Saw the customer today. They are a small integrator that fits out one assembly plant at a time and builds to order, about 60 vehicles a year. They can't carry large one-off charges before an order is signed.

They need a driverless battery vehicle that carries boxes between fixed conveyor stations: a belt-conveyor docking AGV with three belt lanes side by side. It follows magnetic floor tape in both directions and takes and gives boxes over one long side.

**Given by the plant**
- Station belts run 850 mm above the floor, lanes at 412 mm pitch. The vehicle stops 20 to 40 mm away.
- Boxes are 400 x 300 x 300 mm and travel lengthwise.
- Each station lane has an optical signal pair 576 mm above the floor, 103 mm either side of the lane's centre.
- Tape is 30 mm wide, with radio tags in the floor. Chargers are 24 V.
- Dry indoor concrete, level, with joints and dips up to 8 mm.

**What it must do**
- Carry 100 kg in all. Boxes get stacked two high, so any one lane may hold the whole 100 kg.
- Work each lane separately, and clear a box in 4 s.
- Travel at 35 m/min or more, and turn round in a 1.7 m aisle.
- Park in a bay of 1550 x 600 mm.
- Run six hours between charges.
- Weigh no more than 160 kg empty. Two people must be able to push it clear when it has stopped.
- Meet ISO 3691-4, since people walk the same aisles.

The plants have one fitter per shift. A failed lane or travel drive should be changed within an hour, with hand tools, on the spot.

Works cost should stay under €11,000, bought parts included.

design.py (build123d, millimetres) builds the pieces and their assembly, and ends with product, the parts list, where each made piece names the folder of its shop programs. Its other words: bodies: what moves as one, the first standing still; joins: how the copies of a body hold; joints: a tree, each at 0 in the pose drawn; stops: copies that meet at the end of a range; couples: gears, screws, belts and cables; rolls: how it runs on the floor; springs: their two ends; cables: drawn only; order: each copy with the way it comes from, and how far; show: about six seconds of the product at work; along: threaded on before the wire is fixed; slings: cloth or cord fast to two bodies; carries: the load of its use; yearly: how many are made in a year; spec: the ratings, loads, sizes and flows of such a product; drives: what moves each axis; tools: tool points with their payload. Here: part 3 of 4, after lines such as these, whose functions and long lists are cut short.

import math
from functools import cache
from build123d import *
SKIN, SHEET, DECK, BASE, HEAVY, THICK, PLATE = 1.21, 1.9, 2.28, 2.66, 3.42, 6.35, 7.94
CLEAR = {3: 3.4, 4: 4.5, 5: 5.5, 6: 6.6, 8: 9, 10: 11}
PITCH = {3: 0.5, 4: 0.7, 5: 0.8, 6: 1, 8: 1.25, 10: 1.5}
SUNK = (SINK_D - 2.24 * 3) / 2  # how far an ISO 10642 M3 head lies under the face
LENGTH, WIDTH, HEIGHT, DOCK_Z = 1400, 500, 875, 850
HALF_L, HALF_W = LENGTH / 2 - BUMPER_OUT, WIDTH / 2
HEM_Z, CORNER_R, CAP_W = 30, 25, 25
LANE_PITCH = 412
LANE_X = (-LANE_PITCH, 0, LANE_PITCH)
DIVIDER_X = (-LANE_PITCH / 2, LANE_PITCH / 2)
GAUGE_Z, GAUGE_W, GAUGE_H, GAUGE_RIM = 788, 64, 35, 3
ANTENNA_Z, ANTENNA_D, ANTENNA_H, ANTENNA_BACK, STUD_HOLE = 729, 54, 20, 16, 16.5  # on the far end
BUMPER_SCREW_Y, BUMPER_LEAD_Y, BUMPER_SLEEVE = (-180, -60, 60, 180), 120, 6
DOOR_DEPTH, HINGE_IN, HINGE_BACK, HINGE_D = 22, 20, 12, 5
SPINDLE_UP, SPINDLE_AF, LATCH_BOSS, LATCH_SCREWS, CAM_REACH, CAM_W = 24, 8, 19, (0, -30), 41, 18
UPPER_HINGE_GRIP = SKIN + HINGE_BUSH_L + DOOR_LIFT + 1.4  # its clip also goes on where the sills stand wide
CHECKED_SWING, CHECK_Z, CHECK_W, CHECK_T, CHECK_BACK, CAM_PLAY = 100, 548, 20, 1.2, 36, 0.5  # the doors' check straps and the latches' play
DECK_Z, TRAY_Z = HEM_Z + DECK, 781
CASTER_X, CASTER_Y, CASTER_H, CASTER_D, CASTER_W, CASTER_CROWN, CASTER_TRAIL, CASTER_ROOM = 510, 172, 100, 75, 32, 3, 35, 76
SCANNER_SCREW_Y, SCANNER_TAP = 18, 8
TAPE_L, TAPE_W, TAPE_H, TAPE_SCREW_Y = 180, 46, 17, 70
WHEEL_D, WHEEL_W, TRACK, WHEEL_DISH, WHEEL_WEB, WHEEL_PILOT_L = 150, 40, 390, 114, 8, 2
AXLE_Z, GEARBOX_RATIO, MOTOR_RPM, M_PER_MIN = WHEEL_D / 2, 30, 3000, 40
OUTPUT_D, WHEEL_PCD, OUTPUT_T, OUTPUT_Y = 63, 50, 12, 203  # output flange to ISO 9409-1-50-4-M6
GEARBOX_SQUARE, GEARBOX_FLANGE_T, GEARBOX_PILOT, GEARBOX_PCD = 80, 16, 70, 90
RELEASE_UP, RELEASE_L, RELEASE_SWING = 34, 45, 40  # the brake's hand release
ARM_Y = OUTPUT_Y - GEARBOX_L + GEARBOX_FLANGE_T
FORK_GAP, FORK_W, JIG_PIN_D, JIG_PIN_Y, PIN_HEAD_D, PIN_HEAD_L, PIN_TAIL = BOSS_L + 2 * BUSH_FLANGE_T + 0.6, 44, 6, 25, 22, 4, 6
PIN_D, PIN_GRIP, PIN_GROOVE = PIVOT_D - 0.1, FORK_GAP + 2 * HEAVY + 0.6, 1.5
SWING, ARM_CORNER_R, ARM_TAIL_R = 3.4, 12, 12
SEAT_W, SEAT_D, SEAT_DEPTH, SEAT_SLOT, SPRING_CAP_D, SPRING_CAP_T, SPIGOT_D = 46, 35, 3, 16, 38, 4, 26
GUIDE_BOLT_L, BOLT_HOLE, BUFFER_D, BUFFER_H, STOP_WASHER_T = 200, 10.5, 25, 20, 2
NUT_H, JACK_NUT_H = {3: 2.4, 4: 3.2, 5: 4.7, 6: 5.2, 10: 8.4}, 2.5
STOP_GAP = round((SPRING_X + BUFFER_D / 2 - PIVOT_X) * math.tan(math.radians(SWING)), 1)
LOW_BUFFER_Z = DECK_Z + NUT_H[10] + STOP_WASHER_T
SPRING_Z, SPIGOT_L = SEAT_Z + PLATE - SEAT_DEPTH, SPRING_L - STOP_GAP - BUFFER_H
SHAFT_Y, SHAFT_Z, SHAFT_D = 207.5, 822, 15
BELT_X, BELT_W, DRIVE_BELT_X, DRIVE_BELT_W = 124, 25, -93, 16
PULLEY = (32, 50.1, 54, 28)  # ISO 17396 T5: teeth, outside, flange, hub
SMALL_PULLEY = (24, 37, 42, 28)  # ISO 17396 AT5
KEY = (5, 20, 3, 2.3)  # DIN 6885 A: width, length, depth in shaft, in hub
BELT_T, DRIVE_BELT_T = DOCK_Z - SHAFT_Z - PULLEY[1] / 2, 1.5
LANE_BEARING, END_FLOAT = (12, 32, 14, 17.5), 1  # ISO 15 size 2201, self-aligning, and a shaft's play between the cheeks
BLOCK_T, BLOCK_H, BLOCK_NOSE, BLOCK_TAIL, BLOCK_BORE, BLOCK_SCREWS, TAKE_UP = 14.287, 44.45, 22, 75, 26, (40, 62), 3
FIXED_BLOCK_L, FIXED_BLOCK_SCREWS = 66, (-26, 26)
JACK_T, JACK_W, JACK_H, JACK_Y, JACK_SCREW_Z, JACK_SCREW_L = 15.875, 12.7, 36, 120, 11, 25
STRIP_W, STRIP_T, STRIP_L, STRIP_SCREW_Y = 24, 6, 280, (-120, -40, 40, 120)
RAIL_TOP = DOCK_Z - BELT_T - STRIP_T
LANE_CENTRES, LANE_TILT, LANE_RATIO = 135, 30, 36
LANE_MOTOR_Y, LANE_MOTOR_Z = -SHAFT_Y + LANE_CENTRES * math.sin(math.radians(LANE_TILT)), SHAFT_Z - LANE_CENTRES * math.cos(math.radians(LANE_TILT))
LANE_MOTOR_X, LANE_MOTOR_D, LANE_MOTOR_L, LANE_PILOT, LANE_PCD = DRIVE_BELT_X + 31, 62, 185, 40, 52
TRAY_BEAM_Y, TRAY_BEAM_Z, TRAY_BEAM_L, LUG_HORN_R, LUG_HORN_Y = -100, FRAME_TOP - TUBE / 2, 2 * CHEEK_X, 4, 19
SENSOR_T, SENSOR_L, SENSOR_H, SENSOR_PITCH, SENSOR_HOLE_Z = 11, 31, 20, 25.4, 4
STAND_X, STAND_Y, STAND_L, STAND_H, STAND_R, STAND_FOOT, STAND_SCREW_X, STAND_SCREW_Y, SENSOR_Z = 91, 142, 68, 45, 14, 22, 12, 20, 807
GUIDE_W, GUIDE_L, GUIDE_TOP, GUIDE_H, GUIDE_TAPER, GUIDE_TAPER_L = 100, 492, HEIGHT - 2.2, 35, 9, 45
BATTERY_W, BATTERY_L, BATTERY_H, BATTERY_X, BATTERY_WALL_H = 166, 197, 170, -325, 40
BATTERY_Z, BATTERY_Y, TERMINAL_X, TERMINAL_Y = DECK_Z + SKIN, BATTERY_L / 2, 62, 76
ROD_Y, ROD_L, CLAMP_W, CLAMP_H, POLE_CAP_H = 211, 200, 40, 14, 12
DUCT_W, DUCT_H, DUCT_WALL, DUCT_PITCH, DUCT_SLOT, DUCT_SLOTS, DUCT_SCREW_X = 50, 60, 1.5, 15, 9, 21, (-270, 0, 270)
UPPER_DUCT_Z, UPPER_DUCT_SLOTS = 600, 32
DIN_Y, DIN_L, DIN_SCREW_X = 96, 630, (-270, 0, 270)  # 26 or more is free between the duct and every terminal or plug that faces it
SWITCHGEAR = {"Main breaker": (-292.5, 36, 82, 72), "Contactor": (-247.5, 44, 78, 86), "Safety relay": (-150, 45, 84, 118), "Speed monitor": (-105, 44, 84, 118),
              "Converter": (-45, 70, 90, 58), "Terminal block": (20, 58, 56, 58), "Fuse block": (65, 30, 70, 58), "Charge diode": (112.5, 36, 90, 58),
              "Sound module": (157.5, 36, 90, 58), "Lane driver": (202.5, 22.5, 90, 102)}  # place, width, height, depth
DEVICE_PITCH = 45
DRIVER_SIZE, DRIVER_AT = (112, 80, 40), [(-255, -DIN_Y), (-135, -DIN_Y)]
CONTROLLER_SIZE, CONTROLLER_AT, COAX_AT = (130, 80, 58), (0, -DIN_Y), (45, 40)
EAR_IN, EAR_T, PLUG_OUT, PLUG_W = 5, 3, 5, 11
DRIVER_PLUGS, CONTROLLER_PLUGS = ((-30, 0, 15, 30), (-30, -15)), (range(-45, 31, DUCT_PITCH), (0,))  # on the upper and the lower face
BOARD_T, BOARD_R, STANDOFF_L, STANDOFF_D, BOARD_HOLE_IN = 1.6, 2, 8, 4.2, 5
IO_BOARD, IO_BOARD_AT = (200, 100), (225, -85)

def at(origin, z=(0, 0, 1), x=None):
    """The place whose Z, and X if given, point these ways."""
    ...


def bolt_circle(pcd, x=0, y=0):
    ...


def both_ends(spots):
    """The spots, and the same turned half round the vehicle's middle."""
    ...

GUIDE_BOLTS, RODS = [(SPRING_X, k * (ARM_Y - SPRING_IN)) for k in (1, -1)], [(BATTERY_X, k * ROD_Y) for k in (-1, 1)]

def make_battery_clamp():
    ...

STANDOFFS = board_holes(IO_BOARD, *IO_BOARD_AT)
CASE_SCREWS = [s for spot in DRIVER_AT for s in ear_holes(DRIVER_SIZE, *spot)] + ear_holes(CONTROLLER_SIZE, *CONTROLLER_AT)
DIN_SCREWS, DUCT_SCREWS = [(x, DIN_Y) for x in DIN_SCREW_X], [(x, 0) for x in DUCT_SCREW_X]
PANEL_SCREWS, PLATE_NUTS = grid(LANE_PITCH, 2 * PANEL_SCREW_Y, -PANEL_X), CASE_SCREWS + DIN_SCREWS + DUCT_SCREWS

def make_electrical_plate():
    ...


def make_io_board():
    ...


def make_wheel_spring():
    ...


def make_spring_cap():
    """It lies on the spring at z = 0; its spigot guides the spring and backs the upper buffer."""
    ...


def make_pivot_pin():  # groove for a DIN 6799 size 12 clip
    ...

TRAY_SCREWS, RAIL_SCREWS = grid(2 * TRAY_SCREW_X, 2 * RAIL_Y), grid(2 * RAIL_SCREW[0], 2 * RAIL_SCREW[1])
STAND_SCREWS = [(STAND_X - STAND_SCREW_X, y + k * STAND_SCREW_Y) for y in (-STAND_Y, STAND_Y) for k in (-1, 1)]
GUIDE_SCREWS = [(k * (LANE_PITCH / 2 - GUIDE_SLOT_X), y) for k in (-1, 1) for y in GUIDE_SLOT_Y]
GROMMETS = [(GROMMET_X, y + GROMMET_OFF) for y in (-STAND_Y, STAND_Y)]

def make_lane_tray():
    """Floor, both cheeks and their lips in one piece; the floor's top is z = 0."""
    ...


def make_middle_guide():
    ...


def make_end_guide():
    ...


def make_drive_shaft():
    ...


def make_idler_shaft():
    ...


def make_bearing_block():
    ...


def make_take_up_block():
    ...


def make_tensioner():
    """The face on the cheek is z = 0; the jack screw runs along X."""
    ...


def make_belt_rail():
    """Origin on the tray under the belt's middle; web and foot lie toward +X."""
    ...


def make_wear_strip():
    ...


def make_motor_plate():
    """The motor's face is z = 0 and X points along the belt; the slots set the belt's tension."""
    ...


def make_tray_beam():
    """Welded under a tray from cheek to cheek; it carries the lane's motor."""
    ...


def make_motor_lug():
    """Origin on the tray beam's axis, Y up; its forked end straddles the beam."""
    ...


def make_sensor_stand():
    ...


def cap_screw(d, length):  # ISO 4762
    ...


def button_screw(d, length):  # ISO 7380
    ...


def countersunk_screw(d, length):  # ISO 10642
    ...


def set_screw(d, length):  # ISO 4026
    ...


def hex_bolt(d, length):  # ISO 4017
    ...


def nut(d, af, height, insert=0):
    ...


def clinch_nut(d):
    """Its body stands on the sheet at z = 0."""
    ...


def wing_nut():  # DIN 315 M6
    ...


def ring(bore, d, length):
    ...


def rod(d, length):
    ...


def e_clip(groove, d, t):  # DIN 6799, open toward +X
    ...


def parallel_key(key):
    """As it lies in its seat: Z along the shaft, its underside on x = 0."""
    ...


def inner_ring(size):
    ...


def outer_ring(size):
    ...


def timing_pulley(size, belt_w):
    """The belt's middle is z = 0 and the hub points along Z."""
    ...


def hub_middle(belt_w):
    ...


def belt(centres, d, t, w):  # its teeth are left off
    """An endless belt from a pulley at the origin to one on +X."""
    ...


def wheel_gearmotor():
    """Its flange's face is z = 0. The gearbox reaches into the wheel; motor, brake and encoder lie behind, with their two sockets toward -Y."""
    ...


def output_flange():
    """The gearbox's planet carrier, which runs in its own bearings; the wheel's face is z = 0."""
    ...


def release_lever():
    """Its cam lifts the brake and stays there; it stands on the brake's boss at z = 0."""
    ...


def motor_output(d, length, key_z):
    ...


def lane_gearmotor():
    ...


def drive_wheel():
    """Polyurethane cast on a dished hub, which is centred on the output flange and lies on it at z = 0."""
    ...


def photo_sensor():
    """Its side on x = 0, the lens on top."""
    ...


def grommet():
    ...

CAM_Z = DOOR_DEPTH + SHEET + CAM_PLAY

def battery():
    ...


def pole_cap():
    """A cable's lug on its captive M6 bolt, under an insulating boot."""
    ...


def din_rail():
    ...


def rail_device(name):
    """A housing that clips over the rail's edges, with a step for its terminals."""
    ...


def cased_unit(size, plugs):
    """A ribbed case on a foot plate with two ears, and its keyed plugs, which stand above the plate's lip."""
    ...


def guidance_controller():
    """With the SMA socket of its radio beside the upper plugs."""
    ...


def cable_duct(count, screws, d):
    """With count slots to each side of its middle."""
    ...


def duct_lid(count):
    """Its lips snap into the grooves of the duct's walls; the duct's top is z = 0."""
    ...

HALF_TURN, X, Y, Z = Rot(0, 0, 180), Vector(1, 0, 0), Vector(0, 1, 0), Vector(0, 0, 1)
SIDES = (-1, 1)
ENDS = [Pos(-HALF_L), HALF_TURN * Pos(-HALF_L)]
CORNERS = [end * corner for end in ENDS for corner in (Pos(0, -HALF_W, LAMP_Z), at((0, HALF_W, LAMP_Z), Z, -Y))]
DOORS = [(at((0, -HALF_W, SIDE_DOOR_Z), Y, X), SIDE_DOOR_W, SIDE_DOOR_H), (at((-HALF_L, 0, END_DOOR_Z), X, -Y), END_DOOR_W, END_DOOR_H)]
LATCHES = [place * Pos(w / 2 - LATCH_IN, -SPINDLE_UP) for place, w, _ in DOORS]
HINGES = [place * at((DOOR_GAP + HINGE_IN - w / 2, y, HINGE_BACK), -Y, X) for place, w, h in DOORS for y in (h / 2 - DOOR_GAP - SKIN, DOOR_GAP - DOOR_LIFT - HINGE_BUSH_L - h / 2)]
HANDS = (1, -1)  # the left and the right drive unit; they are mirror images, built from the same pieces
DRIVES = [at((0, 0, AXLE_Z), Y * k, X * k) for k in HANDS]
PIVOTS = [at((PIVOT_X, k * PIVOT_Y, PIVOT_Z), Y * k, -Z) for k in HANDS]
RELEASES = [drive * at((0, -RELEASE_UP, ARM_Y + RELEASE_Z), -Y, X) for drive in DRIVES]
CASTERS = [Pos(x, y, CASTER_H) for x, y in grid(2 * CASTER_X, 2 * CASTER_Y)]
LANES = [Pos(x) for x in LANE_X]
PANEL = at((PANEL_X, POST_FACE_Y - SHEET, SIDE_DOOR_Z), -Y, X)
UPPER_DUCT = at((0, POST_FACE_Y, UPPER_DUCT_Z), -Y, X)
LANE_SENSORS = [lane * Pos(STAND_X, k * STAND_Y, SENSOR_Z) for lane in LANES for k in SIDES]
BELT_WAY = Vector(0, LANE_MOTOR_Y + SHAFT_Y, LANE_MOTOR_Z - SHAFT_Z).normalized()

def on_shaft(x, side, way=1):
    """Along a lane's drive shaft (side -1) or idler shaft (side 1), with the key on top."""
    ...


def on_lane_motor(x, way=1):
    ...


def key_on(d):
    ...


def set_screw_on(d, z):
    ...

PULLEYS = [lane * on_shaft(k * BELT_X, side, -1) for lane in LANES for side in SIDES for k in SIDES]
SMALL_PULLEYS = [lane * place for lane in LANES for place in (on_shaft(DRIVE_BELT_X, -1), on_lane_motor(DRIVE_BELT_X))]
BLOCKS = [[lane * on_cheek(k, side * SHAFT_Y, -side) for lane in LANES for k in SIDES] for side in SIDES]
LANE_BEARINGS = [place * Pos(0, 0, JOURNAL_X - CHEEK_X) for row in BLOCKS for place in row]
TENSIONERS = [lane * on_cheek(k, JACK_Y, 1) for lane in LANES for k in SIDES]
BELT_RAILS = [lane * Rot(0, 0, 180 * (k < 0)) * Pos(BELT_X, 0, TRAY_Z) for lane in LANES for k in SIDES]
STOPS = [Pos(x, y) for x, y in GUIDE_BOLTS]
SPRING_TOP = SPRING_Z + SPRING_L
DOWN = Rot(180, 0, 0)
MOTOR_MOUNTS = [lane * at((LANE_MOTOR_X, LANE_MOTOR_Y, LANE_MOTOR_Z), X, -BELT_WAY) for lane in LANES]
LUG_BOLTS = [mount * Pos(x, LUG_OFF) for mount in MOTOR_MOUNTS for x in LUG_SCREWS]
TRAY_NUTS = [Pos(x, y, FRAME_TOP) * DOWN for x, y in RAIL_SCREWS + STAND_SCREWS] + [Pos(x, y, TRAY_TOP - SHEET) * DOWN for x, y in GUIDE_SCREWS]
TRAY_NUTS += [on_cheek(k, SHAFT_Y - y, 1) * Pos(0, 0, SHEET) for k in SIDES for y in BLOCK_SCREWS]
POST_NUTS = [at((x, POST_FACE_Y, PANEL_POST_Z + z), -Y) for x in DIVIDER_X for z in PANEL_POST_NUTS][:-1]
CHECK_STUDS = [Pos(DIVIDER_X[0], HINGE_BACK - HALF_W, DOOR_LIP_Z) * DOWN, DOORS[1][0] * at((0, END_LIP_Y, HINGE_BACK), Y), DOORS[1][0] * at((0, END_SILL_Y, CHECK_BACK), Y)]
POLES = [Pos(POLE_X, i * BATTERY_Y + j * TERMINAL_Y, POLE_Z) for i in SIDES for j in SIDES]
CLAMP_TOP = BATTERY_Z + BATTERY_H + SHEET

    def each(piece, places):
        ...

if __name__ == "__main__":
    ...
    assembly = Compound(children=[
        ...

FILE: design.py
        *each(make_pivot_pin(), [pivot * Pos(0, 0, -FORK_GAP / 2 - HEAVY) for pivot in PIVOTS]),  # Pivot pin
        *each(e_clip(12, 23, 1.3), [pivot * Pos(0, 0, PIN_GRIP + 0.1 - FORK_GAP / 2 - HEAVY) for pivot in PIVOTS]),  # Pivot clip
        *each(wheel_gearmotor(), [drive * Pos(0, 0, ARM_Y) for drive in DRIVES]),  # Wheel gearmotor
        *each(output_flange(), [drive * Pos(0, 0, OUTPUT_Y) for drive in DRIVES]),  # Output flange
        *each(release_lever(), RELEASES),  # Brake lever
        *each(cap_screw(6, 20), [drive * Pos(x, y, ARM_Y + PLATE) for drive in DRIVES for x, y in bolt_circle(GEARBOX_PCD)]),  # Gearmotor screw
        *each(drive_wheel(), [drive * Pos(0, 0, OUTPUT_Y) for drive in DRIVES]),  # Drive wheel
        *each(cap_screw(6, 16), [drive * Pos(x, y, OUTPUT_Y + WHEEL_WEB) for drive in DRIVES for x, y in bolt_circle(WHEEL_PCD)]),  # Wheel screw
        *each(hex_bolt(10, GUIDE_BOLT_L), [stop * Pos(0, 0, HEM_Z) * DOWN for stop in STOPS]),  # Guide bolt
        *each(nut(10, 16, NUT_H[10]), [stop * Pos(0, 0, DECK_Z) for stop in STOPS]),  # Guide nut
        *each(ring(BOLT_HOLE, 20, STOP_WASHER_T), [stop * Pos(0, 0, LOW_BUFFER_Z - STOP_WASHER_T) for stop in STOPS]),  # Stop washer
        *each(ring(9.8, BUFFER_D, BUFFER_H), [stop * Pos(0, 0, z) for stop in STOPS for z in (LOW_BUFFER_Z, SPRING_Z + STOP_GAP)]),  # Rubber stop
        *each(make_wheel_spring(), [stop * Pos(0, 0, SPRING_Z) for stop in STOPS]),  # Wheel spring
        *each(make_spring_cap(), [stop * Pos(0, 0, SPRING_TOP) for stop in STOPS]),  # Spring cap
        *each(nut(10, 16, NUT_H[10], 3), [stop * Pos(0, 0, SPRING_TOP + SPRING_CAP_T) for stop in STOPS]),  # Stop nut

        *each(make_lane_tray(), [lane * Pos(0, 0, TRAY_Z) for lane in LANES]),  # Lane tray
        *each(make_tray_beam(), [lane * at((0, TRAY_BEAM_Y, TRAY_BEAM_Z), X, Z) for lane in LANES]),  # Tray beam
        *each(make_motor_lug(), [lane * at((LANE_MOTOR_X - THICK, TRAY_BEAM_Y, TRAY_BEAM_Z), X, Y) for lane in LANES]),  # Motor lug
        *each(clinch_nut(4), [lane * seat for lane in LANES for seat in TRAY_NUTS]),  # Tray nut
        *each(button_screw(5, 12), [lane * Pos(x, y, TRAY_Z) for lane in LANES for x, y in TRAY_SCREWS]),  # Tray screw
        *each(make_drive_shaft(), [lane * on_shaft(0, -1) for lane in LANES]),  # Drive shaft
        *each(make_idler_shaft(), [lane * on_shaft(0, 1) for lane in LANES]),  # Idler shaft
        *each(timing_pulley(PULLEY, BELT_W), PULLEYS),  # Belt pulley
        *each(parallel_key(KEY), [place * key_on(SHAFT_D) for place in PULLEYS]),  # Pulley key
        *each(set_screw(5, 6), [place * set_screw_on(SHAFT_D, hub_middle(BELT_W)) for place in PULLEYS]),  # Pulley screw
        *each(timing_pulley(SMALL_PULLEY, DRIVE_BELT_W), SMALL_PULLEYS),  # Drive pulley
        *each(parallel_key(KEY), [place * key_on(SHAFT_D) for place in SMALL_PULLEYS]),  # Drive pulley key
        *each(set_screw(5, 6), [place * set_screw_on(SHAFT_D, hub_middle(DRIVE_BELT_W)) for place in SMALL_PULLEYS]),  # Drive pulley screw
        *each(belt(2 * SHAFT_Y, PULLEY[1], BELT_T, BELT_W), [lane * at((k * BELT_X, -SHAFT_Y, SHAFT_Z), X, Y) for lane in LANES for k in SIDES]),  # Carrying belt
        *each(belt(LANE_CENTRES, SMALL_PULLEY[1], DRIVE_BELT_T, DRIVE_BELT_W), [lane * at((DRIVE_BELT_X, -SHAFT_Y, SHAFT_Z), X, BELT_WAY) for lane in LANES]),  # Drive belt
        *each(make_bearing_block(), BLOCKS[0]),  # Bearing block
        *each(make_take_up_block(), BLOCKS[1]),  # Take-up block
        *each(outer_ring(LANE_BEARING), LANE_BEARINGS),  # Lane bearing outer ring
        *each(inner_ring(LANE_BEARING), LANE_BEARINGS),  # Lane bearing inner ring
        *each(button_screw(5, 12), [place * Pos(x, 0, SHEET) for place in BLOCKS[0] for x in FIXED_BLOCK_SCREWS]),  # Block screw
        *each(cap_screw(4, 20), [place * Pos(x, 0, -BLOCK_T) * DOWN for place in BLOCKS[1] for x in BLOCK_SCREWS]),  # Take-up screw
        *each(make_tensioner(), TENSIONERS),  # Tensioner
        *each(button_screw(4, 12), [place * Pos(0, k * JACK_SCREW_Z, SHEET) for place in TENSIONERS for k in SIDES]),  # Tensioner screw
        *each(cap_screw(5, JACK_SCREW_L), [place * at((SHAFT_Y - BLOCK_TAIL - JACK_SCREW_L - JACK_Y, 0, -JACK_T / 2), -X) for place in TENSIONERS]),  # Jack screw
        *each(nut(5, 8, JACK_NUT_H), [place * at((-JACK_W / 2, 0, -JACK_T / 2), -X, Y) for place in TENSIONERS]),  # Jack nut
        *each(make_belt_rail(), BELT_RAILS),  # Belt rail
        *each(clinch_nut(3), [place * Pos(0, y, RAIL_TOP - SHEET - TRAY_Z) * DOWN for place in BELT_RAILS for y in STRIP_SCREW_Y]),  # Rail nut
        *each(button_screw(4, 8), [lane * Pos(x, y, TRAY_Z + SHEET) for lane in LANES for x, y in RAIL_SCREWS]),  # Rail screw
        *each(make_wear_strip(), [place * Pos(0, 0, RAIL_TOP - TRAY_Z) for place in BELT_RAILS]),  # Wear strip
        *each(countersunk_screw(3, 10), [place * Pos(0, y, RAIL_TOP + STRIP_T - SUNK - TRAY_Z) for place in BELT_RAILS for y in STRIP_SCREW_Y]),  # Strip screw
        *each(make_motor_plate(), MOTOR_MOUNTS),  # Motor plate
        *each(ring(8.4, 16, 1.6), LUG_BOLTS),  # Lug washer
        *each(cap_screw(8, 16), [place * Pos(0, 0, 1.6) for place in LUG_BOLTS]),  # Lug screw
        *each(lane_gearmotor(), [mount * DOWN for mount in MOTOR_MOUNTS]),  # Lane gearmotor

        *each(motor_output(SHAFT_D, LANE_MOTOR_X - DRIVE_BELT_X + 13, LANE_MOTOR_X - DRIVE_BELT_X), [lane * on_lane_motor(LANE_MOTOR_X, -1) for lane in LANES]),  # Lane motor shaft
        *each(cap_screw(5, 12), [mount * Pos(x, y, -THICK) * DOWN for mount in MOTOR_MOUNTS for x, y in bolt_circle(LANE_PCD)]),  # Lane motor screw
        *each(make_sensor_stand(), [place * Pos(0, 0, TRAY_Z - SENSOR_Z) for place in LANE_SENSORS]),  # Sensor stand
        *each(clinch_nut(3), [place * at((SHEET, k * SENSOR_PITCH / 2, SENSOR_HOLE_Z), X) for place in LANE_SENSORS for k in SIDES]),  # Stand nut
        *each(button_screw(4, 8), [lane * Pos(x, y, TRAY_Z + SHEET) for lane in LANES for x, y in STAND_SCREWS]),  # Stand screw
        *each(photo_sensor(), LANE_SENSORS),  # Load sensor
        *each(grommet(), [lane * Pos(x, y, TRAY_Z) for lane in LANES for x, y in GROMMETS]),  # Grommet
        *each(make_middle_guide(), [Pos(x, 0, GUIDE_TOP) * DOWN for x in DIVIDER_X]),  # Middle guide
        *each(make_end_guide(), [end * Pos(HALF_L - 1.5 * LANE_PITCH, 0, GUIDE_TOP) * DOWN for end in ENDS]),  # End guide
        *each(button_screw(4, 6), [lane * Pos(x, y, GUIDE_TOP) for lane in LANES for x, y in GUIDE_SCREWS]),  # Guide screw

        *each(battery(), [Pos(BATTERY_X, k * BATTERY_Y, BATTERY_Z) for k in SIDES]),  # Battery
        Pos(BATTERY_X, 0, BATTERY_Z + BATTERY_H) * make_battery_clamp(),  # Battery clamp-1
        *each(rod(6, ROD_L), [Pos(x, y, HEM_Z - 6 + ROD_L) for x, y in RODS]),  # Clamp rod
        *each(nut(6, 10, NUT_H[6]), [Pos(x, y, z) for z in (DECK_Z, HEM_Z - NUT_H[6]) for x, y in RODS]),  # Clamp nut
        *each(ring(6.4, 12, 0.5), [Pos(x, y, CLAMP_TOP) for x, y in RODS]),  # Wing nut washer
        *each(wing_nut(), [Pos(x, y, CLAMP_TOP + 0.5) for x, y in RODS]),  # Wing nut
        POLES[0] * pole_cap(),  # Battery fuse-1
        *each(pole_cap(), POLES[1:]),  # Pole terminal
        PANEL * Pos(0, 0, -SHEET) * make_electrical_plate(),  # Electrical plate-1
        *each(clinch_nut(4), [PANEL * Pos(x, y, -SHEET) * DOWN for x, y in PLATE_NUTS]),  # Plate nut
        *each(button_screw(5, 12), [PANEL * Pos(x, y) for x, y in PANEL_SCREWS]),  # Plate screw
        *each(ring(3, STANDOFF_D, STANDOFF_L), [PANEL * Pos(x, y, -SHEET) for x, y in STANDOFFS]),  # Standoff
        PANEL * Pos(*IO_BOARD_AT, STANDOFF_L - SHEET) * make_io_board(),  # IO board-1
        *each(button_screw(3, 6), [PANEL * Pos(x, y, STANDOFF_L - SHEET + BOARD_T) for x, y in STANDOFFS]),  # Board screw
        *each(cased_unit(DRIVER_SIZE, DRIVER_PLUGS), [PANEL * Pos(x, y) for x, y in DRIVER_AT]),  # Wheel driver
        PANEL * Pos(*CONTROLLER_AT) * guidance_controller(),  # Guidance controller-1
        *each(button_screw(4, 8), [PANEL * Pos(x, y, EAR_T) for x, y in CASE_SCREWS]),  # Case screw
        PANEL * Pos(0, DIN_Y) * din_rail(),  # DIN rail-1
        *each(button_screw(4, 6), [PANEL * Pos(x, y, 1) for x, y in DIN_SCREWS]),  # DIN rail screw
        PANEL * cable_duct(DUCT_SLOTS, DUCT_SCREWS, CLEAR[4]),  # Cable duct-1
        PANEL * Pos(0, 0, DUCT_H) * duct_lid(DUCT_SLOTS),  # Duct lid-1
        UPPER_DUCT * cable_duct(UPPER_DUCT_SLOTS, [(x, 0) for x in DIVIDER_X], CLEAR[6]),  # Upper duct-1
        UPPER_DUCT * Pos(0, 0, DUCT_H) * duct_lid(UPPER_DUCT_SLOTS),  # Upper duct lid-1
        *each(button_screw(5, 12), [UPPER_DUCT * Pos(x, 0, DUCT_WALL) for x in DIVIDER_X]),  # Upper duct screw
        *each(button_screw(4, 6), [PANEL * Pos(x, y, DUCT_WALL) for x, y in DUCT_SCREWS]),  # Duct screw
        PANEL * Pos(SWITCHGEAR["Main breaker"][0], DIN_Y) * rail_device("Main breaker"),  # Main breaker-1
        *each(rail_device("Contactor"), [PANEL * Pos(SWITCHGEAR["Contactor"][0] + k * DEVICE_PITCH, DIN_Y) for k in (0, 1)]),  # Contactor
        PANEL * Pos(SWITCHGEAR["Safety relay"][0], DIN_Y) * rail_device("Safety relay"),  # Safety relay-1
        PANEL * Pos(SWITCHGEAR["Speed monitor"][0], DIN_Y) * rail_device("Speed monitor"),  # Speed monitor-1
        PANEL * Pos(SWITCHGEAR["Converter"][0], DIN_Y) * rail_device("Converter"),  # Converter-1
        PANEL * Pos(SWITCHGEAR["Terminal block"][0], DIN_Y) * rail_device("Terminal block"),  # Terminal block-1
        PANEL * Pos(SWITCHGEAR["Sound module"][0], DIN_Y) * rail_device("Sound module"),  # Sound module-1
        PANEL * Pos(SWITCHGEAR["Fuse block"][0], DIN_Y) * rail_device("Fuse block"),  # Fuse block-1
        PANEL * Pos(SWITCHGEAR["Charge diode"][0], DIN_Y) * rail_device("Charge diode"),  # Charge diode-1
        *each(rail_device("Lane driver"), [PANEL * Pos(SWITCHGEAR["Lane driver"][0] + k * DEVICE_PITCH, DIN_Y) for k in range(len(LANES))]),  # Lane driver
    ])


# ======== The product

def n(name, *numbers):
    """These copies of a piece."""
    return [f"{name}-{k}" for k in numbers]


def nth(name, k, count=1):
    """The k-th set (from 0) of count copies of a piece."""
    return n(name, *range(k * count + 1, (k + 1) * count + 1))


def spot(place, *point):
    return tuple((place * Pos(*point)).position)


def way(place, direction):
    return tuple(round(v, 4) for v in (place * Pos(direction)).position - place.position)


def made(name, material, finish):
    return {"folder": name.lower().replace(" ", "_").replace("-", "_"), "material": material, "finish": finish}


def bought(what, finish, material, grams, threads=None):
    return {"bought": what, "finish": finish, "material": material, "grams": grams, **({"threads": threads} if threads else {})}


def thread(d, start, end, male=False, pitch=None):
    return {"male": male, "d": d, "pitch": pitch or PITCH[d], "from": start, "to": end}


YELLOW, GREY, ZINC, BLACK = "#e2e000 paint", "#cfd1d4 paint", "zinc steel", "black plastic"
DC01, S235, C45, AL6061 = "steel DC01", "mild steel S235", "steel C45", "aluminium 6061-T6"
MADE = [
    (S235, YELLOW, ["Base plate", "Caster bridge", "Base rail", "Cross tube", "Corner post", "Panel post", "Top rail", "Motor lug", "Pivot fork", "Recess ring", "Tray beam"]),
    (DC01, YELLOW, ["Control end", "Far end", "End skirt", "Near wall", "Far wall", "Seam strip", "Stop plate", "Notch plate", "Slot liner", "Slot floor", "Top cap", "Recess floor", "Side sill", "End sill", "Door jamb",
                    "Battery tray", "Side door", "End door", "Lane tray", "Sensor stand", "Hatch cover", "Hatch strip"]),
    (DC01, GREY, ["Middle guide", "End guide"]),
    (DC01, ZINC, ["Battery clamp", "Window bracket"]),
    (S235, ZINC, ["Swing arm", "Spring seat", "Pivot boss", "Motor plate", "Latch cam", "Tensioner"]),
    ("free-cutting steel 11SMnPb30", ZINC, ["Hinge pin", "Upper hinge pin"]),
    (C45, "blackened steel", ["Pivot pin"]),
    ("spring steel", "blackened steel", ["Wheel spring"]),
    (C45, ZINC, ["Drive shaft", "Idler shaft"]),
    (AL6061, "aluminium", ["Spring cap"]),
    (AL6061, "black anodised aluminium", ["Bearing block", "Take-up block"]),
    ("aluminium 5052-H32", "aluminium", ["Sensor saddle", "Belt rail", "Electrical plate"]),
    ("phosphor bronze", "bronze", ["Pivot bush"]),
    ("acetal (POM)", BLACK, ["Reader carrier"]),
    ("HDPE", "#303030 plastic", ["Wear strip"]),  # UHMW polyethylene
    ("acrylic", "#2020b0 plastic", ["Lamp lens"]),
    ("FR4", "green plastic", ["IO board"]),
]
STANDARD = {
    "ISO7380 M3x5": ["Window screw"], "ISO7380 M3x6": ["Board screw"], "ISO7380 M3x8": ["Speaker screw", "Clip screw"],
    "ISO7380 M4x6": ["Latch screw", "Guide screw", "DIN rail screw", "Duct screw"], "ISO7380 M4x8": ["Tape sensor screw", "Rail screw", "Stand screw", "Case screw", "Carrier screw"],
    "ISO7380 M4x12": ["Tensioner screw"], "ISO7380 M4x16": ["Reader screw"],
    "ISO7380 M5x8": ["Saddle screw", "Strap screw"], "ISO7380 M5x10": ["Cam screw", "Bumper screw"],
    "ISO7380 M5x12": ["Tray screw", "Plate screw", "Block screw", "Upper duct screw", "Check strap screw", "Hatch screw"], "ISO7380 M6x12": ["Caster screw"],
    "ISO10642 M3x8": ["Scanner screw"], "ISO10642 M3x10": ["Strip screw"], "ISO4026 M5x6": ["Pulley screw", "Drive pulley screw"],
    "ISO4762 M3x16": ["Sensor screw"], "ISO4762 M4x20": ["Take-up screw"], "ISO4762 M5x12": ["Lane motor screw"], f"ISO4762 M5x{JACK_SCREW_L}": ["Jack screw"],
    "ISO4762 M6x16": ["Wheel screw"], "ISO4762 M6x20": ["Gearmotor screw"], "ISO4762 M8x16": ["Lug screw"],
    f"ISO4017 M10x{GUIDE_BOLT_L}": ["Guide bolt"], "ISO4032 M6": ["Clamp nut"], "ISO4032 M10": ["Guide nut"], "ISO4035 M5": ["Jack nut"], "DIN315 M6": ["Wing nut"],
    "ISO10511 M3": ["Speaker nut", "Clip nut"], "ISO10511 M4": ["Reader nut"], "ISO7040 M5": ["Check strap nut"], "ISO7040 M10": ["Stop nut"],
    "CLINCH M3": ["Bracket nut", "Stand nut", "Rail nut"], "CLINCH M4": ["Tray nut", "Plate nut", "Carrier nut"], "CLINCH M5": ["Base nut", "Hatch nut"], "CLINCH M6": ["Caster nut"],
    "ISO7089 M5": ["Check strap washer"], "ISO7089 M8": ["Lug washer"], "ISO7089 M10": ["Stop washer"], "DIN137 M6": ["Wing nut washer"],
    f"ROD M6x{ROD_L}": ["Clamp rod"], "DIN6799 4": ["Hinge clip"], "DIN6799 12": ["Pivot clip"], f"STANDOFF M3x{STANDOFF_L}": ["Standoff"], "STUD M5x10": ["Check strap stud"],
}
WHEEL_UNIT = (f"planetary wheel drive: brushless DC gear motor 24 V 200 W {MOTOR_RPM} rpm, {GEARBOX_RATIO}:1, hardened gears sealed and greased for life, output bearings for 2000 N, "
              "with spring-applied brake of 0.25 N m, monitored hand release and safety encoder")
LANE_UNIT = f"DC gear motor 24 V 90 W {MOTOR_RPM} rpm, {LANE_RATIO}:1"
CASTER_UNIT, LATCH_UNIT = "swivel castor 75 x 32, crowned polyurethane, 100 high, offset 35, 150 kg", "quarter-turn cabinet latch with flat handle"
SCANNER_UNIT, GAUGE_UNIT = "laser obstacle scanner 24 V 3 W, 3 m, with two self-testing stop outputs and eight field sets on two-channel inputs", "snap-in battery gauge 24 V"
LANE_BEARING_UNIT = "self-aligning ball bearing 2201-2RS, 12 x 32 x 14"
hub_thread = lambda size, w: [thread(5, (0, size[3] / 2, hub_middle(w)), (0, SHAFT_D / 2, hub_middle(w)))]
button_thread, pole_thread = [thread(22, (0, 0, 0), (0, 0, -14), True, 1)], [thread(6, (0, 0, 0), (0, 0, -9), True)]
UNITS = {
    "Wheel gearmotor": bought(WHEEL_UNIT, "dark grey paint", "aluminium", 3400, [thread(6, (x, y, 0), (x, y, -GEARBOX_FLANGE_T)) for x, y in bolt_circle(GEARBOX_PCD)]),
    "Output flange": bought(WHEEL_UNIT, "steel", "steel", 500, [thread(6, (x, y, 0), (x, y, 1 - OUTPUT_T)) for x, y in bolt_circle(WHEEL_PCD)]),
    "Brake lever": bought(WHEEL_UNIT, "#d01010 paint", "steel", 35),
    "Lane bearing outer ring": bought(LANE_BEARING_UNIT, "steel", "steel", 38), "Lane bearing inner ring": bought(LANE_BEARING_UNIT, "steel", "steel", 15),
    "Hinge bush": bought("flanged sintered bronze bush 5 x 8 x 8, flange 12 x 2", "bronze", "sintered bronze", 3),
    "Lane gearmotor": bought(LANE_UNIT, "black paint", "steel", 1750, [thread(5, (x, y, 0), (x, y, -10)) for x, y in bolt_circle(LANE_PCD)]),
    "Lane motor shaft": bought(LANE_UNIT, "steel", "steel", 90),
    "Drive wheel": bought("drive wheel 150 x 40, polyurethane on a dished aluminium hub, pilot 63, four holes on a circle of 50", "#b04020 plastic", "aluminium", 850),
    "Caster plate": bought(CASTER_UNIT, ZINC, "steel", 200), "Caster fork": bought(CASTER_UNIT, ZINC, "steel", 190), "Caster wheel": bought(CASTER_UNIT, "#b04020 plastic", "PA6", 150),
    "Belt pulley": bought("timing pulley T5 32 teeth for a 25 belt, flanged, keyed bore 15", "aluminium", "aluminium", 150, hub_thread(PULLEY, BELT_W)),
    "Drive pulley": bought("timing pulley AT5 24 teeth for a 16 belt, flanged, keyed bore 15", "aluminium", "aluminium", 65, hub_thread(SMALL_PULLEY, DRIVE_BELT_W)),
    "Carrying belt": bought("endless timing belt 25 T5 990 with a green facing", "#00b818 plastic", "TPU", 100),
    "Drive belt": bought("endless timing belt 16 AT5 390", "#00b818 plastic", "TPU", 15),
    **{name: bought("parallel key DIN 6885 A 5x5x20", "steel", "steel", 4) for name in ("Pulley key", "Drive pulley key")},
    "Rubber stop": bought(f"rubber buffer ring {BUFFER_D} x 10 x {BUFFER_H}", "black rubber", "rubber NR", 8),
    "Latch case": bought(LATCH_UNIT, "aluminium", "zinc", 90, [thread(4, (0, SPINDLE_UP - up, 0), (0, SPINDLE_UP - up, -5.4)) for up in LATCH_SCREWS]),
    "Latch handle": bought(LATCH_UNIT, "aluminium", "zinc", 40, [thread(5, (0, 0, CAM_Z + HEAVY - 0.2), (0, 0, CAM_Z + HEAVY - 12))]),
    "Bumper": bought("safety edge 500 x 50 x 25 on an aluminium back, two channels", "#181818 plastic", "aluminium", 450, [thread(5, (0, y, 0), (-10, y, 0)) for y in BUMPER_SCREW_Y]),
    "Scanner": bought(SCANNER_UNIT, "#209aa8 paint", "aluminium", 100, [thread(3, (x, y, 0), (x, y, SCANNER_TAP)) for x, y in both_ends([(0, SCANNER_SCREW_Y)])]),
    "Scanner hood": bought(SCANNER_UNIT, BLACK, "PC", 40),
    "Tape sensor": bought("magnetic tape sensor 16 points 24 V 1 W", BLACK, "aluminium", 220, [thread(4, (x, y, 0), (x, y, -8)) for x, y in both_ends([(0, TAPE_SCREW_Y)])]),
    "Tag reader": bought("RFID floor tag reader 24 V 1 W", BLACK, "ABS", 150),
    "Static strap": bought("conductive rubber static strap", "black rubber", "rubber NR", 6),
    **{name: bought("webbing door check strap 20 wide, with an eyelet at each end", "black fabric", "fabric", grams) for name, grams in (("Check strap", 15), ("End check strap", 8))},
    "Rivet nut": bought("knurled flush rivet nut M5", ZINC, "steel", 2, [thread(5, (0, 0, -4), (0, 0, -11))]),
    "Load sensor": bought("photoelectric sensor 24 V 0.5 W, diffuse", "#2a2018 plastic", "PBT-GF30", 20),
    "Docking emitter": bought("photoelectric emitter 24 V 0.5 W", "#501018 plastic", "PBT-GF30", 20),
    "Docking receiver": bought("photoelectric receiver 24 V 0.5 W", "#181010 plastic", "PBT-GF30", 20),
    "Grommet": bought("rubber grommet 9 x 4.5", "#c8c800 plastic", "rubber EPDM", 1),
    "Harness clip": bought("nylon cable clip 15", BLACK, "PA6", 2),
    "Lamp": bought("self-adhesive side-emitting LED strip 24 V 1 W", "white plastic", "silicone", 3),
    "Stop button": bought("emergency stop button 22 mm, head 40, two break contacts", "#d01010 plastic", "PA6", 50, button_thread),
    "Start button": bought("push button 22 mm, stainless, one make contact", "aluminium", "stainless steel 304", 35, button_thread),
    "Button nut": bought("panel nut M22x1", ZINC, "brass", 7, [thread(22, (0, 0, 0), (0, 0, 4), pitch=1)]),
    "Charging socket": bought("panel socket 16 mm, 10 A, two poles and a pilot, shrouded female contacts", BLACK, "PA6", 15, [thread(16, (0, 0, 0), (0, 0, -12), True, 1)]),
    "Antenna": bought("low-profile panel antenna 2.4 and 5 GHz, IP67, M16 stud, with 2 m of 50 ohm lead and an SMA plug", BLACK, "ASA", 110, [thread(16, (0, 0, 0), (0, 0, -ANTENNA_BACK), True, 1)]),
    "Socket nut": bought("panel nut M16x1", ZINC, "brass", 3, [thread(16, (0, 0, 0), (0, 0, 3), pitch=1)]),
    "Battery gauge": bought(GAUGE_UNIT, "#3c3c40 plastic", "ABS", 25), "Gauge display": bought(GAUGE_UNIT, "#b0e860 plastic", "glass", 3),
    "Speaker": bought("loudspeaker 66 mm 8 ohm 5 W", BLACK, "steel", 110),
    "Side sign": bought("self-adhesive no-pushing sign, round, 120", "#d01010 plastic", "PVC", 5),
    "End sign": bought("self-adhesive sign 200 x 50, printed PUSH HERE", "#1050b0 plastic", "PVC", 4),
    "Battery": bought("sealed lead-acid battery 12 V 40 Ah, M6 terminals", "#303438 plastic", "ABS", 13000,
                      [thread(6, (TERMINAL_X, k * TERMINAL_Y, BATTERY_H - 4), (TERMINAL_X, k * TERMINAL_Y, BATTERY_H - 15)) for k in SIDES]),
    "Battery fuse": bought("battery terminal fuse 50 A 58 V with M6 bolt and boot", "#d01010 plastic", "brass", 30, pole_thread),
    "Pole terminal": bought("battery cable lug with M6 bolt and boot", BLACK, "brass", 15, pole_thread),
    "Wheel driver": bought("brushless motor driver 24 V 15 A, 30 A peak, with a quick-stop input, two safe-torque-off inputs, an encoder output and a separately fed brake output", "black paint", "aluminium", 350),
    "Lane driver": bought("rail-mounted reversing DC motor driver 24 V 10 A, with ramps, current limit and jam output", "#44484c plastic", "PA6", 130),
    "Charge diode": bought("rail-mounted blocking diode module 24 V 20 A", "#707478 plastic", "PA6", 110),
    "Guidance controller": bought("AGV guidance controller 24 V 5 W, CAN and RS-485, with radio on an SMA socket", "#4a5a78 paint", "aluminium", 450),
    "DIN rail": bought("mounting rail EN 60715 35 x 7.5", ZINC, "steel", 185),
    "Cable duct": bought("slotted cable duct 50 x 60", "#8c9094 plastic", "PVC", 140),
    "Duct lid": bought("lid for a cable duct 50 wide", "#8c9094 plastic", "PVC", 70),
    "Upper duct": bought("slotted cable duct 50 x 60", "#8c9094 plastic", "PVC", 220), "Upper duct lid": bought("lid for a cable duct 50 wide", "#8c9094 plastic", "PVC", 110),
    "Main breaker": bought("DC circuit breaker and isolator switch 24 V 40 A", "white plastic", "PA6", 240),
    "Fuse block": bought("fuse terminals 6 A and 10 A, with two minus terminals", "#8c9094 plastic", "PA6", 70),
    "Contactor": bought("DC contactor 24 V 63 A, coil 3 W, with a mirror contact", "#44484c plastic", "PA6", 380),
    "Safety relay": bought("configurable safety relay 24 V 3 W, with 20 inputs and four two-channel outputs, each with its own reset logic", "#e0c000 plastic", "PA6", 290),
    "Speed monitor": bought("expansion of the safety relay 24 V 3 W: safe speed, direction and standstill from two encoders, with six two-channel outputs", "#e0c000 plastic", "PA6", 220),
    "Converter": bought("DC/DC converter 18 to 32 V in, 24 V 100 W out", "#707478 plastic", "PA6", 290),
    "Terminal block": bought("terminal block 63 A with two 20 A and three 10 A fuses", "#8c9094 plastic", "PA6", 160),
    "Sound module": bought("voice and alarm module 24 V 5 W", "#44484c plastic", "PA6", 110),
}
pieces = {name: made(name, material, finish) for material, finish, names in MADE for name in names}
pieces |= {name: {"bought": size} for size, names in STANDARD.items() for name in names} | UNITS
pieces["Guide screw"]["finish"] = ZINC

bodies, joints, couples, stops, drives, joins = {"frame": ["Base plate-1"]}, [], [], [], [], []
wheels, springs = [], []


def sets(k, counts):
    """The k-th set of each of these pieces."""
    return [copy for name, count in counts.items() for copy in nth(name, k, count)]


def hinge(name, on, copies, point, axis, **more):
    bodies[name] = copies
    joints.append({"name": name, "type": "hinge", "on": on, "moves": name, "at": point, "axis": axis, **more})


def join(kind, copy, others):
    joins.extend([copy, other, kind] for other in others)


# Each wheel: 0.64 N m at 3000 rpm, through 30:1 at 80%, gives 15 N m; the driver holds it to 85 rpm. Its brake gives 8.5 N m at the wheel, and the driver's quick stop is limited to the same, so the tyre keeps rolling and the load doesn't tip the vehicle.
# Each spring, 2.8 N/mm and 53 short of its free length, presses with 147 N; with the arm's leverage of 1.93 and the unit's weight, 345 N are on the wheel, half the empty vehicle on both.
# That grips to 15 N m at a friction of 0.6, where 5 are needed. The wheel follows the floor 10 up and down, with 240 to 450 N. The casters carry the load.
# A drive unit comes out of the finished vehicle: pull its two plugs, run the stop nut off, lift off cap, spring and buffer, and draw the pivot pin.
WHEEL_SPEED = round(math.degrees(M_PER_MIN * 1000 / 60 / AXLE_Z))
for k, (side, drive) in enumerate(zip(("left", "right"), DRIVES)):
    arm, wheel, seat = f"{side} arm", f"{side} wheel", f"Spring seat-{k + 1}"
    hinge(arm, "frame", sets(k, {"Swing arm": 1, "Spring seat": 1, "Pivot boss": 1, "Pivot bush": 2, "Wheel gearmotor": 1, "Gearmotor screw": 4}),
          spot(PIVOTS[k], 0, 0, 0), (0, 1, 0), range=[-SWING, SWING], holds_by="load")
    hinge(wheel, arm, sets(k, {"Output flange": 1, "Drive wheel": 1, "Wheel screw": 4}), spot(drive, 0, 0, OUTPUT_Y - OUTPUT_T), (0, 1, 0))
    hinge(f"{side} release", arm, nth("Brake lever", k), spot(RELEASES[k], 0, 0, 0), (0, 0, 1), range=[0, RELEASE_SWING], holds_by=sets(k, {"Wheel gearmotor": 1, "Brake lever": 1}))
    drives.append({"joint": wheel, "by": sets(k, {"Wheel gearmotor": 1, "Output flange": 1}), "rated": 15, "peak": 30, "speed": WHEEL_SPEED, "brake": True})
    springs.append({"copy": f"Wheel spring-{k + 1}", "from": [arm, spot(STOPS[k], 0, 0, SPRING_Z)], "to": ["frame", spot(STOPS[k], 0, 0, SPRING_TOP)]})
    stops += [{"joint": arm, "at": end, "between": [seat, buffer]} for end, buffer in zip((SWING, -SWING), nth("Rubber stop", k, 2))]
    wheels.append([wheel, f"Drive wheel-{k + 1}"])
    join("press", f"Guide bolt-{k + 1}", nth("Rubber stop", k, 2))
    join("weld", f"Swing arm-{k + 1}", [seat, f"Pivot boss-{k + 1}"])  # TIG
    join("press", f"Pivot boss-{k + 1}", nth("Pivot bush", k, 2))

for k, caster in enumerate(CASTERS, 1):
    hinge(f"swivel {k}", "frame", [f"Caster fork-{k}"], spot(caster, 0, 0, -13), (0, 0, 1))
    hinge(f"caster {k}", f"swivel {k}", [f"Caster wheel-{k}"], spot(caster, -CASTER_TRAIL, 0, CASTER_D / 2 - CASTER_H), (0, 1, 0))
    wheels.append([f"caster {k}", f"Caster wheel-{k}"])

# Each lane: 0.29 N m at 3000 rpm, through 36:1 at 70%, gives 7 N m; 83 rpm on 32 teeth of 5 mm is 13 m/min.
# Its driver ramps in 0.5 s, holds the current to 7.5 A, which is 10 N m, and stops and reports a jam after 1 s at that limit.
for k, x in enumerate(LANE_X):
    lane = f"lane {k + 1}"
    big, small = ({"Belt pulley": 2, "Pulley key": 2, "Pulley screw": 2}, {"Drive pulley": 1, "Drive pulley key": 1, "Drive pulley screw": 1})
    near_rings, far_rings = nth("Lane bearing inner ring", k, 2), nth("Lane bearing inner ring", k + 3, 2)
    hinge(lane, "frame", nth("Drive shaft", k) + sets(2 * k, big) + sets(2 * k, small) + near_rings, (x, -SHAFT_Y, SHAFT_Z), (1, 0, 0))
    hinge(f"{lane} idler", "frame", nth("Idler shaft", k) + sets(2 * k + 1, big) + far_rings, (x, SHAFT_Y, SHAFT_Z), (1, 0, 0))
    hinge(f"{lane} motor", "frame", nth("Lane motor shaft", k) + sets(2 * k + 1, small), (x + LANE_MOTOR_X, LANE_MOTOR_Y, LANE_MOTOR_Z), (1, 0, 0))
    couples += [{"follows": f"{lane} idler", "drive": lane, "between": n("Belt pulley", 4 * k + 3, 4 * k + 1), "belt": f"Carrying belt-{2 * k + 1}"},
                {"follows": f"{lane} idler", "drive": lane, "between": n("Belt pulley", 4 * k + 4, 4 * k + 2), "belt": f"Carrying belt-{2 * k + 2}"},
                {"follows": f"{lane} motor", "drive": lane, "between": n("Drive pulley", 2 * k + 2, 2 * k + 1), "belt": f"Drive belt-{k + 1}"}]
    drives.append({"joint": lane, "by": sets(k, {"Lane gearmotor": 1, "Lane motor shaft": 1}), "rated": 7, "peak": 10, "speed": 6 * MOTOR_RPM / LANE_RATIO, "brake": False})
    join("press", f"Drive shaft-{k + 1}", near_rings)
    join("press", f"Idler shaft-{k + 1}", far_rings)
    join("weld", f"Tray beam-{k + 1}", sets(k, {"Lane tray": 1, "Motor lug": 1}))
    join("snap", f"Lane tray-{k + 1}", nth("Grommet", k, 2))
    join("press", f"Lane tray-{k + 1}", nth("Tray nut", k, len(TRAY_NUTS)))

CHECK_FITTINGS = [sets(k, {"Check strap stud": 1, "Check strap washer": 1, "Check strap nut": 1}) for k in range(len(CHECK_STUDS))]
for k, (name, (place, _, _)) in enumerate(zip(("side", "end"), DOORS)):
    door_copy = f"{name.title()} door-1"
    hinge(f"{name} door", "frame", [door_copy, *sets(k, {"Latch case": 1, "Latch screw": 2}), *CHECK_FITTINGS[k]], spot(HINGES[2 * k], 0, 0, 0), (0, 0, -1),
          range=[0, CHECKED_SWING], after={f"{name} latch": 90})
    hinge(f"{name} latch", f"{name} door", sets(k, {"Latch handle": 1, "Latch cam": 1, "Cam screw": 1}), spot(LATCHES[k], 0, 0, 0), way(place, -Z),
          range=[0, 90], holds_by=sets(k, {"Latch case": 1, "Latch handle": 1}))
    stops += [{"joint": f"{name} door", "at": 0, "between": [door_copy, f"Door jamb-{k + 1}"]}]
    joins += [[sill_copy, bush, "press"] for sill_copy, bush in zip(nth(f"{name.title()} sill", 0, 2), nth("Hinge bush", k, 2))]

# The chassis is MIG welded; the skin is TIG stitched to it from inside, and its outer seams are ground flush.
BRIDGES, END_PANELS, LONG_WALLS = n("Caster bridge", 1, 2), ["Control end-1", "Far end-1"], ["Near wall-1", "Far wall-1"]
DOUBLERS = ["Notch plate-1", "Stop plate-1"]
join("weld", "Base plate-1", BRIDGES + n("Base rail", 1, 2) + n("Cross tube", 1, 2) + n("Pivot fork", 1, 2) + ["Battery tray-1"] + n("End skirt", 1, 2) + LONG_WALLS)
join("weld", "Control end-1", n("End sill", 1, 2) + ["Door jamb-2"])
join("weld", "Near wall-1", n("Side sill", 1, 2) + ["Door jamb-1"])
join("weld", "Corner post-1", n("Side sill", 1, 2))
join("weld", "Far wall-1", ["Hatch strip-1"])
join("weld", "Cross tube-1", n("Pivot fork", 1, 2))
for k in (0, 1):
    join("weld", f"Base rail-{k + 1}", BRIDGES + n("Cross tube", 1, 2))
    join("weld", BRIDGES[k], nth("Corner post", k, 2))
    join("weld", f"Top rail-{k + 1}", n("Corner post", k + 1, k + 3) + n("Cross tube", 3, 4))
    join("weld", f"Panel post-{k + 1}", n("Cross tube", k + 1, k + 3))
    join("weld", END_PANELS[k], sets(k, {"Corner post": 2, "End skirt": 1, "Slot liner": 1, "Top cap": 1, "Recess ring": 1}) + DOUBLERS)
    join("weld", f"End skirt-{k + 1}", sets(k, {"Corner post": 2, "Seam strip": 2, "Slot liner": 1, "Slot floor": 1, "Caster bridge": 1}))
    join("weld", LONG_WALLS[k], n("Corner post", k + 1, k + 3) + n("Seam strip", k + 1, k + 3) + BRIDGES + [f"Top rail-{k + 1}", DOUBLERS[k]])
    join("weld", f"Top rail-{k + 1}", [DOUBLERS[k]])
    join("weld", f"Recess ring-{k + 1}", nth("Recess floor", k))
    join("weld", f"Slot liner-{k + 1}", nth("Slot floor", k))
    join("glue", LONG_WALLS[k], nth("Side sign", k))
    join("glue", END_PANELS[k], nth("End sign", k))
for k in range(4):
    join("glue", f"Lamp lens-{k + 1}", [END_PANELS[k // 2], f"Lamp-{k + 1}"])
RAIL_DEVICES = sets(0, {"Main breaker": 1, "Contactor": 2, "Safety relay": 1, "Speed monitor": 1, "Converter": 1, "Terminal block": 1, "Fuse block": 1, "Charge diode": 1, "Sound module": 1, "Lane driver": 3})
join("snap", "DIN rail-1", RAIL_DEVICES)
join("snap", "Cable duct-1", ["Duct lid-1"])
join("snap", "Upper duct-1", ["Upper duct lid-1"])
join("snap", "Control end-1", ["Battery gauge-1"])

join("press", "Electrical plate-1", nth("Standoff", 0, len(STANDOFFS)) + nth("Plate nut", 0, len(PLATE_NUTS)))
join("press", "Base plate-1", sets(0, {"Base nut": 5, "Carrier nut": 4}))
joins += [[host, fittings[0], "press"] for host, fittings in zip(("Side door-1", "End door-1", "End sill-2"), CHECK_FITTINGS)]
for name, count, fitting, each_has in (("Caster bridge", 2, "Caster nut", 8), ("Hatch strip", 1, "Hatch nut", 4), ("Window bracket", 6, "Bracket nut", 4),
                                       ("Sensor stand", 6, "Stand nut", 2), ("Belt rail", 6, "Rail nut", 4)):
    for k in range(count):
        join("press", f"{name}-{k + 1}", nth(fitting, k, each_has))
RAIL_RIVETS, POST_RIVETS, HATCH_RIVETS = nth("Rivet nut", 0, 12), n("Rivet nut", *range(13, 20)), n("Rivet nut", *range(20, 24))
for host, rivets in (("Top rail-1", RAIL_RIVETS[:6]), ("Top rail-2", RAIL_RIVETS[6:]), ("Panel post-1", POST_RIVETS[:4]), ("Panel post-2", POST_RIVETS[4:]), ("Base rail-2", HATCH_RIVETS)):
    join("crimp", host, rivets)


# ---- Order of assembly

def put(copies, side=None, travel=30, **more):
    step = {"put": [copies] if isinstance(copies, str) else copies, **more}
    return step if side is None else {**step, "from": tuple(side), "travel": travel}


def group(name, *steps):
    return {"group": name, "steps": list(steps)}


def every(name, count):
    return nth(name, 0, count)


def chassis_steps():
    steps = [group(f"bridge {k + 1}", put(BRIDGES[k]), put(nth("Caster nut", k, 8), Z)) for k in (0, 1)]
    steps += [group("hatch strip", put("Hatch strip-1"), put(every("Hatch nut", 4), -Y)), group("far wall", put("Far wall-1"), put("@hatch strip", -Y)),
              put("Base plate-1"), put(every("Base nut", 5) + every("Carrier nut", 4), Z), put("@bridge 1", Z, 100), put("@bridge 2", Z, 100),
              put(every("Base rail", 2), Z, 100), put(every("Cross tube", 2), Z, 100),
              put(every("Pivot fork", 2) + ["Battery tray-1"], Z, 100), put(every("Corner post", 4) + every("Panel post", 2), Z, 100),
              put(every("Top rail", 2), Z), put(n("Cross tube", 3, 4), Z)]
    for k, end in enumerate(ENDS):
        inward, outward = way(end, X), way(end, -X)
        steps += [group(f"end panel {k + 1}", put(nth("End skirt", k)), put(nth("Seam strip", k, 2), inward), put(nth("Slot floor", k), Z), put(nth("Slot liner", k), Z),
                        put(END_PANELS[k], Z), put(nth("Top cap", k), Z), put(nth("Recess ring", k), inward, 100), put(nth("Recess floor", k), inward, 100)),
                  put(f"@end panel {k + 1}", outward, 130)]
    steps += [put("Near wall-1", -Y)]
    steps += [group("upper end sill", put("End sill-2"), put("Check strap stud-3", Z))]
    long_sills = every("Side sill", 2)  # they come in by the end door's opening
    for (place, _, _), copies in zip(DOORS, (long_sills + ["Door jamb-1"], ["End sill-1", "@upper end sill", "Door jamb-2"])):
        for copy, to_middle in zip(copies, (-Y, Y, -X)):
            inward, out = (Z * 80, -X * LENGTH) if copy in long_sills else (Z * 5, -Z * 80)
            steps += [put(copy, path=[way(place, move) for move in (inward, to_middle * 60, out)])]
    steps += [put("@far wall", Y), put(DOUBLERS, Z, 110)]
    return steps + [put(RAIL_RIVETS, Z), put(HATCH_RIVETS, Y), put(POST_RIVETS, path=[(0, -30, 0), (40, 0, 0), (0, 0, 650)])]


def end_steps(k):
    inward, outward = way(ENDS[k], X), way(ENDS[k], -X)
    steps = [put(nth("Bumper", k), outward), put(n("Bumper screw", 4 * k + 2, 4 * k + 3), path=[way(ENDS[k], X * 20), (0, 0, -60)]),
             put(n("Bumper screw", 4 * k + 1, 4 * k + 4), path=[way(ENDS[k], X * 130), (0, 0, -60)]),
             group(f"sensor head {k + 1}", put(nth("Sensor saddle", k)), put(sets(k, {"Scanner": 1, "Scanner hood": 1}), Z), put(nth("Scanner screw", k, 2), -Z),
                   put(nth("Tape sensor", k), -Z), put(nth("Tape sensor screw", k, 2), Z)),
             put(f"@sensor head {k + 1}", -Z, 120), put(nth("Saddle screw", k, 2), -Z),
             put(sets(k, {"Stop button": 1, "Start button": 1}), outward, 80), put(nth("Button nut", k, 2), inward, 50)]
    for j in (2 * k, 2 * k + 1):
        diagonal = way(CORNERS[j], (X + Y).normalized())
        across = Y * (-1) ** j
        steps += [group(f"lamp {j + 1}", put(nth("Lamp lens", j)), put(nth("Lamp", j), diagonal)),
                  put(f"@lamp {j + 1}", path=[way(ENDS[k], move) for move in ((X + across) * 10, across * 75, X * 130, Z * 750)])]
    return steps


def drive_steps(k):
    """The units go in after the electrical plate, the battery and the lanes: the far one by the hatch, the near one by the side door."""
    out, inward, one = Y * HANDS[k], -Y * HANDS[k], lambda name, count=1: nth(name, k, count)
    way_in = [(0, 0, (65, 235)[k]), tuple(out * 270)]
    low_buffer, high_buffer = one("Rubber stop", 2)
    off_bolt = lambda copy, z: put(copy, path=[(0, 0, HEM_Z + GUIDE_BOLT_L + 3 - z), tuple(out * 160)])
    return [
        group(f"drive unit {k + 1}", put(one("Swing arm")), put(one("Pivot boss"), out, 90), put(one("Spring seat"), inward),
              put(f"Pivot bush-{2 * k + 1}", inward), put(f"Pivot bush-{2 * k + 2}", out),
              put(one("Wheel gearmotor") + one("Output flange") + one("Brake lever"), inward, 60), put(one("Gearmotor screw", 4), out),
              put(one("Drive wheel"), out, 50), put(one("Wheel screw", 4), out)),
        put(one("Guide bolt"), -Z, GUIDE_BOLT_L + 10), *[off_bolt(copy, DECK_Z) for copy in one("Guide nut") + one("Stop washer") + [low_buffer]],
        put(f"@drive unit {k + 1}", path=way_in), put(one("Pivot pin"), path=[tuple(inward * 115), (0, 0, 100), (0, -120, 0), (0, 0, 150), (0, -260, 0)]), put(one("Pivot clip"), Z),
        off_bolt(high_buffer, SPRING_Z), put(one("Wheel spring"), Z, 150), off_bolt(one("Spring cap"), SPRING_TOP - SPIGOT_L), off_bolt(one("Stop nut"), SPRING_TOP)]


def plate_steps():
    screws, to_door = len(STANDOFFS), [(0, -140, 0), (0, 0, -170), (-LENGTH, 0, 0)]
    return [group("electrics", put("Electrical plate-1"), put(every("Standoff", screws) + every("Plate nut", len(PLATE_NUTS)), Y),
                  put(["IO board-1", "DIN rail-1", "Cable duct-1", "Guidance controller-1"] + every("Wheel driver", 2), -Y, 70),
                  put(sets(0, {"Board screw": screws, "Case screw": 6, "DIN rail screw": 3, "Duct screw": 3}), -Y, 70), put(RAIL_DEVICES, -Y, 70), put("Duct lid-1", -Y, 70)),
            put("@electrics", -Y, 350), put(every("Plate screw", 4), -Y),
            put("Upper duct-1", path=to_door), put(every("Upper duct screw", 2), path=to_door), put("Upper duct lid-1", path=to_door)]

def door_steps(k):
    """What sits behind a door is fitted with the door open."""
    place, copy = DOORS[k][0], ("Side door-1", "End door-1")[k]
    inward, up = Vector(way(place, Z * (90, 22)[k])), lambda z: Z * z
    low, high, cam = HINGES[2 * k], HINGES[2 * k + 1], LATCHES[k] * Pos(CAM_REACH / 2 - CAM_W / 4)

    def fit(copies, seat, *moves):
        here = sum(moves, seat.position)
        way_out = [up(CHECK_Z - here.Z), -Y * here.Y, up(GAUGE_Z - CHECK_Z), -X * 100] if k else [-X * LENGTH]
        return put(copies, path=[tuple(move) for move in (*moves, *way_out)])

    low_pin, high_pin = sets(k, {"Hinge pin": 1, "Upper hinge pin": 1})
    (low_clip, high_clip), (low_bush, high_bush) = (nth(name, k, 2) for name in ("Hinge clip", "Hinge bush"))
    steps = [group(f"door {k + 1}", put(copy), put(CHECK_FITTINGS[k][0], Z),
                   put(sets(k, {"Latch case": 1, "Latch handle": 1}), way(place, -Z), 40), put(nth("Latch screw", k, 2), way(place, Z))),
             put(low_bush, Z), put(high_bush, -Z), put(f"@door {k + 1}", way(place, -Z), 40),
             fit(low_pin, low, up(40), inward), fit(high_pin, high * Pos(0, 0, -UPPER_HINGE_GRIP / 2), up(18), inward, up(-45)), fit(low_clip, low, inward, up(40)), fit(high_clip, high, inward, up(-40)),
             fit(nth("Latch cam", k), cam, inward), fit(nth("Cam screw", k), cam, inward),
             put(("Check strap-1", "End check strap-1")[k], in_place="tied")]  # the limp strap is hooked on
    if k == 0:
        steps += [fit("Check strap screw-1", POST_NUTS[3], -Y * 30, -X * 60, up(-80))]
        return steps + [fit(fitting, CHECK_STUDS[0], up(-40), inward) for fitting in CHECK_FITTINGS[0][1:]]
    return steps + [fit(fitting, CHECK_STUDS[j], up(-40), Y * 40, X * (CHECK_BACK + 2 - back)) for j, back in ((1, HINGE_BACK), (2, CHECK_BACK)) for fitting in CHECK_FITTINGS[j][1:]]


def shaft_steps(k, side):
    """A lane's drive shaft (side 0) or idler shaft (side 1) with its pulleys."""
    j, name = 2 * k + side, ("Drive shaft", "Idler shaft")[side]
    steps = [put(nth(name, k))]
    if side == 0:
        steps += [put(nth("Drive pulley key", j), Z), put(nth("Drive pulley", j), -X, 130), put(nth("Drive pulley screw", j), -Y)]
    steps += [put(nth("Pulley key", j, 2), Z), put(nth("Belt pulley", 2 * j), -X, 90), put(nth("Belt pulley", 2 * j + 1), X, 90), put(nth("Pulley screw", j, 2), Y)]
    return group(f"{name.lower()} {k + 1}", *steps)


def lane_steps(k):
    aside, belts, lane = [shaft_steps(k, 0), shaft_steps(k, 1)], [], []
    for j, out in ((2 * k, -X), (2 * k + 1, X)):
        aside += [group(f"rail {j + 1}", put(nth("Belt rail", j)), put(nth("Rail nut", j, len(STRIP_SCREW_Y)), -Z, 10), put(nth("Wear strip", j), Z), put(nth("Strip screw", j, len(STRIP_SCREW_Y)), Z)),
                  group(f"tensioner {j + 1}", put(nth("Jack screw", j)), put(nth("Jack nut", j), Y), put(nth("Tensioner", j), Y)),
                  group(f"load sensor {j + 1}", put(nth("Sensor stand", j)), put(nth("Stand nut", j, 2), X), put(nth("Load sensor", j), -X), put(nth("Sensor screw", j + 6, 2), -X))]
        belts += [put(f"@rail {j + 1}", out, 90)]
        for block, ring_set in (("Bearing block", j), ("Take-up block", j + 6)):
            aside += [group(f"bearing {ring_set + 1}", put(nth(block, j)), put(sets(ring_set, {"Lane bearing outer ring": 1, "Lane bearing inner ring": 1}), -out))]
            belts += [put(f"@bearing {ring_set + 1}", out)]
        lane += [put(nth("Block screw", j, 2), out), put(nth("Take-up screw", j, 2), -out, 20), put(f"@tensioner {j + 1}", Z, 100), put(nth("Tensioner screw", j, 2), out)]
    one = lambda name, count=1: nth(name, k, count)
    nuts, from_below = one("Tray nut", len(TRAY_NUTS)), [(45, 0, 0), (0, 0, -150)]
    return aside + [
        group(f"belt set {k + 1}", put(f"@drive shaft {k + 1}"), put(f"@idler shaft {k + 1}", Y),
              # the endless belts are looped over the shafts' free ends
              put(one("Drive belt"), in_place="threaded"), put(one("Carrying belt", 2), in_place="threaded"), *belts),
        group(f"lane drive {k + 1}", put(one("Motor plate")), put(one("Lane gearmotor") + one("Lane motor shaft"), X, 60), put(one("Lane motor screw", 4), -X),
              put(nth("Drive pulley key", 2 * k + 1), Z), put(nth("Drive pulley", 2 * k + 1), -X, 50), put(nth("Drive pulley screw", 2 * k + 1), -Y)),
        group(f"lane {k + 1}", put(one("Lane tray")), put(nuts[:-4], -Z, 10), put(nuts[-4:-2], -X), put(nuts[-2:], X),
              put(one("Tray beam"), -Z), put(one("Motor lug"), -Z), put(one("Grommet", 2), Z),
              put(f"@belt set {k + 1}", -BELT_WAY, 260), put(one("Rail screw", 4), Z), *lane,
              put([f"@load sensor {2 * k + 1}"], Z, 100), put([f"@load sensor {2 * k + 2}"], Z, 100), put(one("Stand screw", 4), Z),
              put(f"@lane drive {k + 1}", path=from_below), put(one("Lug washer", 2), X), put(one("Lug screw", 2), X)),
        put(f"@lane {k + 1}", Z, 220), put(one("Tray screw", 4), Z)]
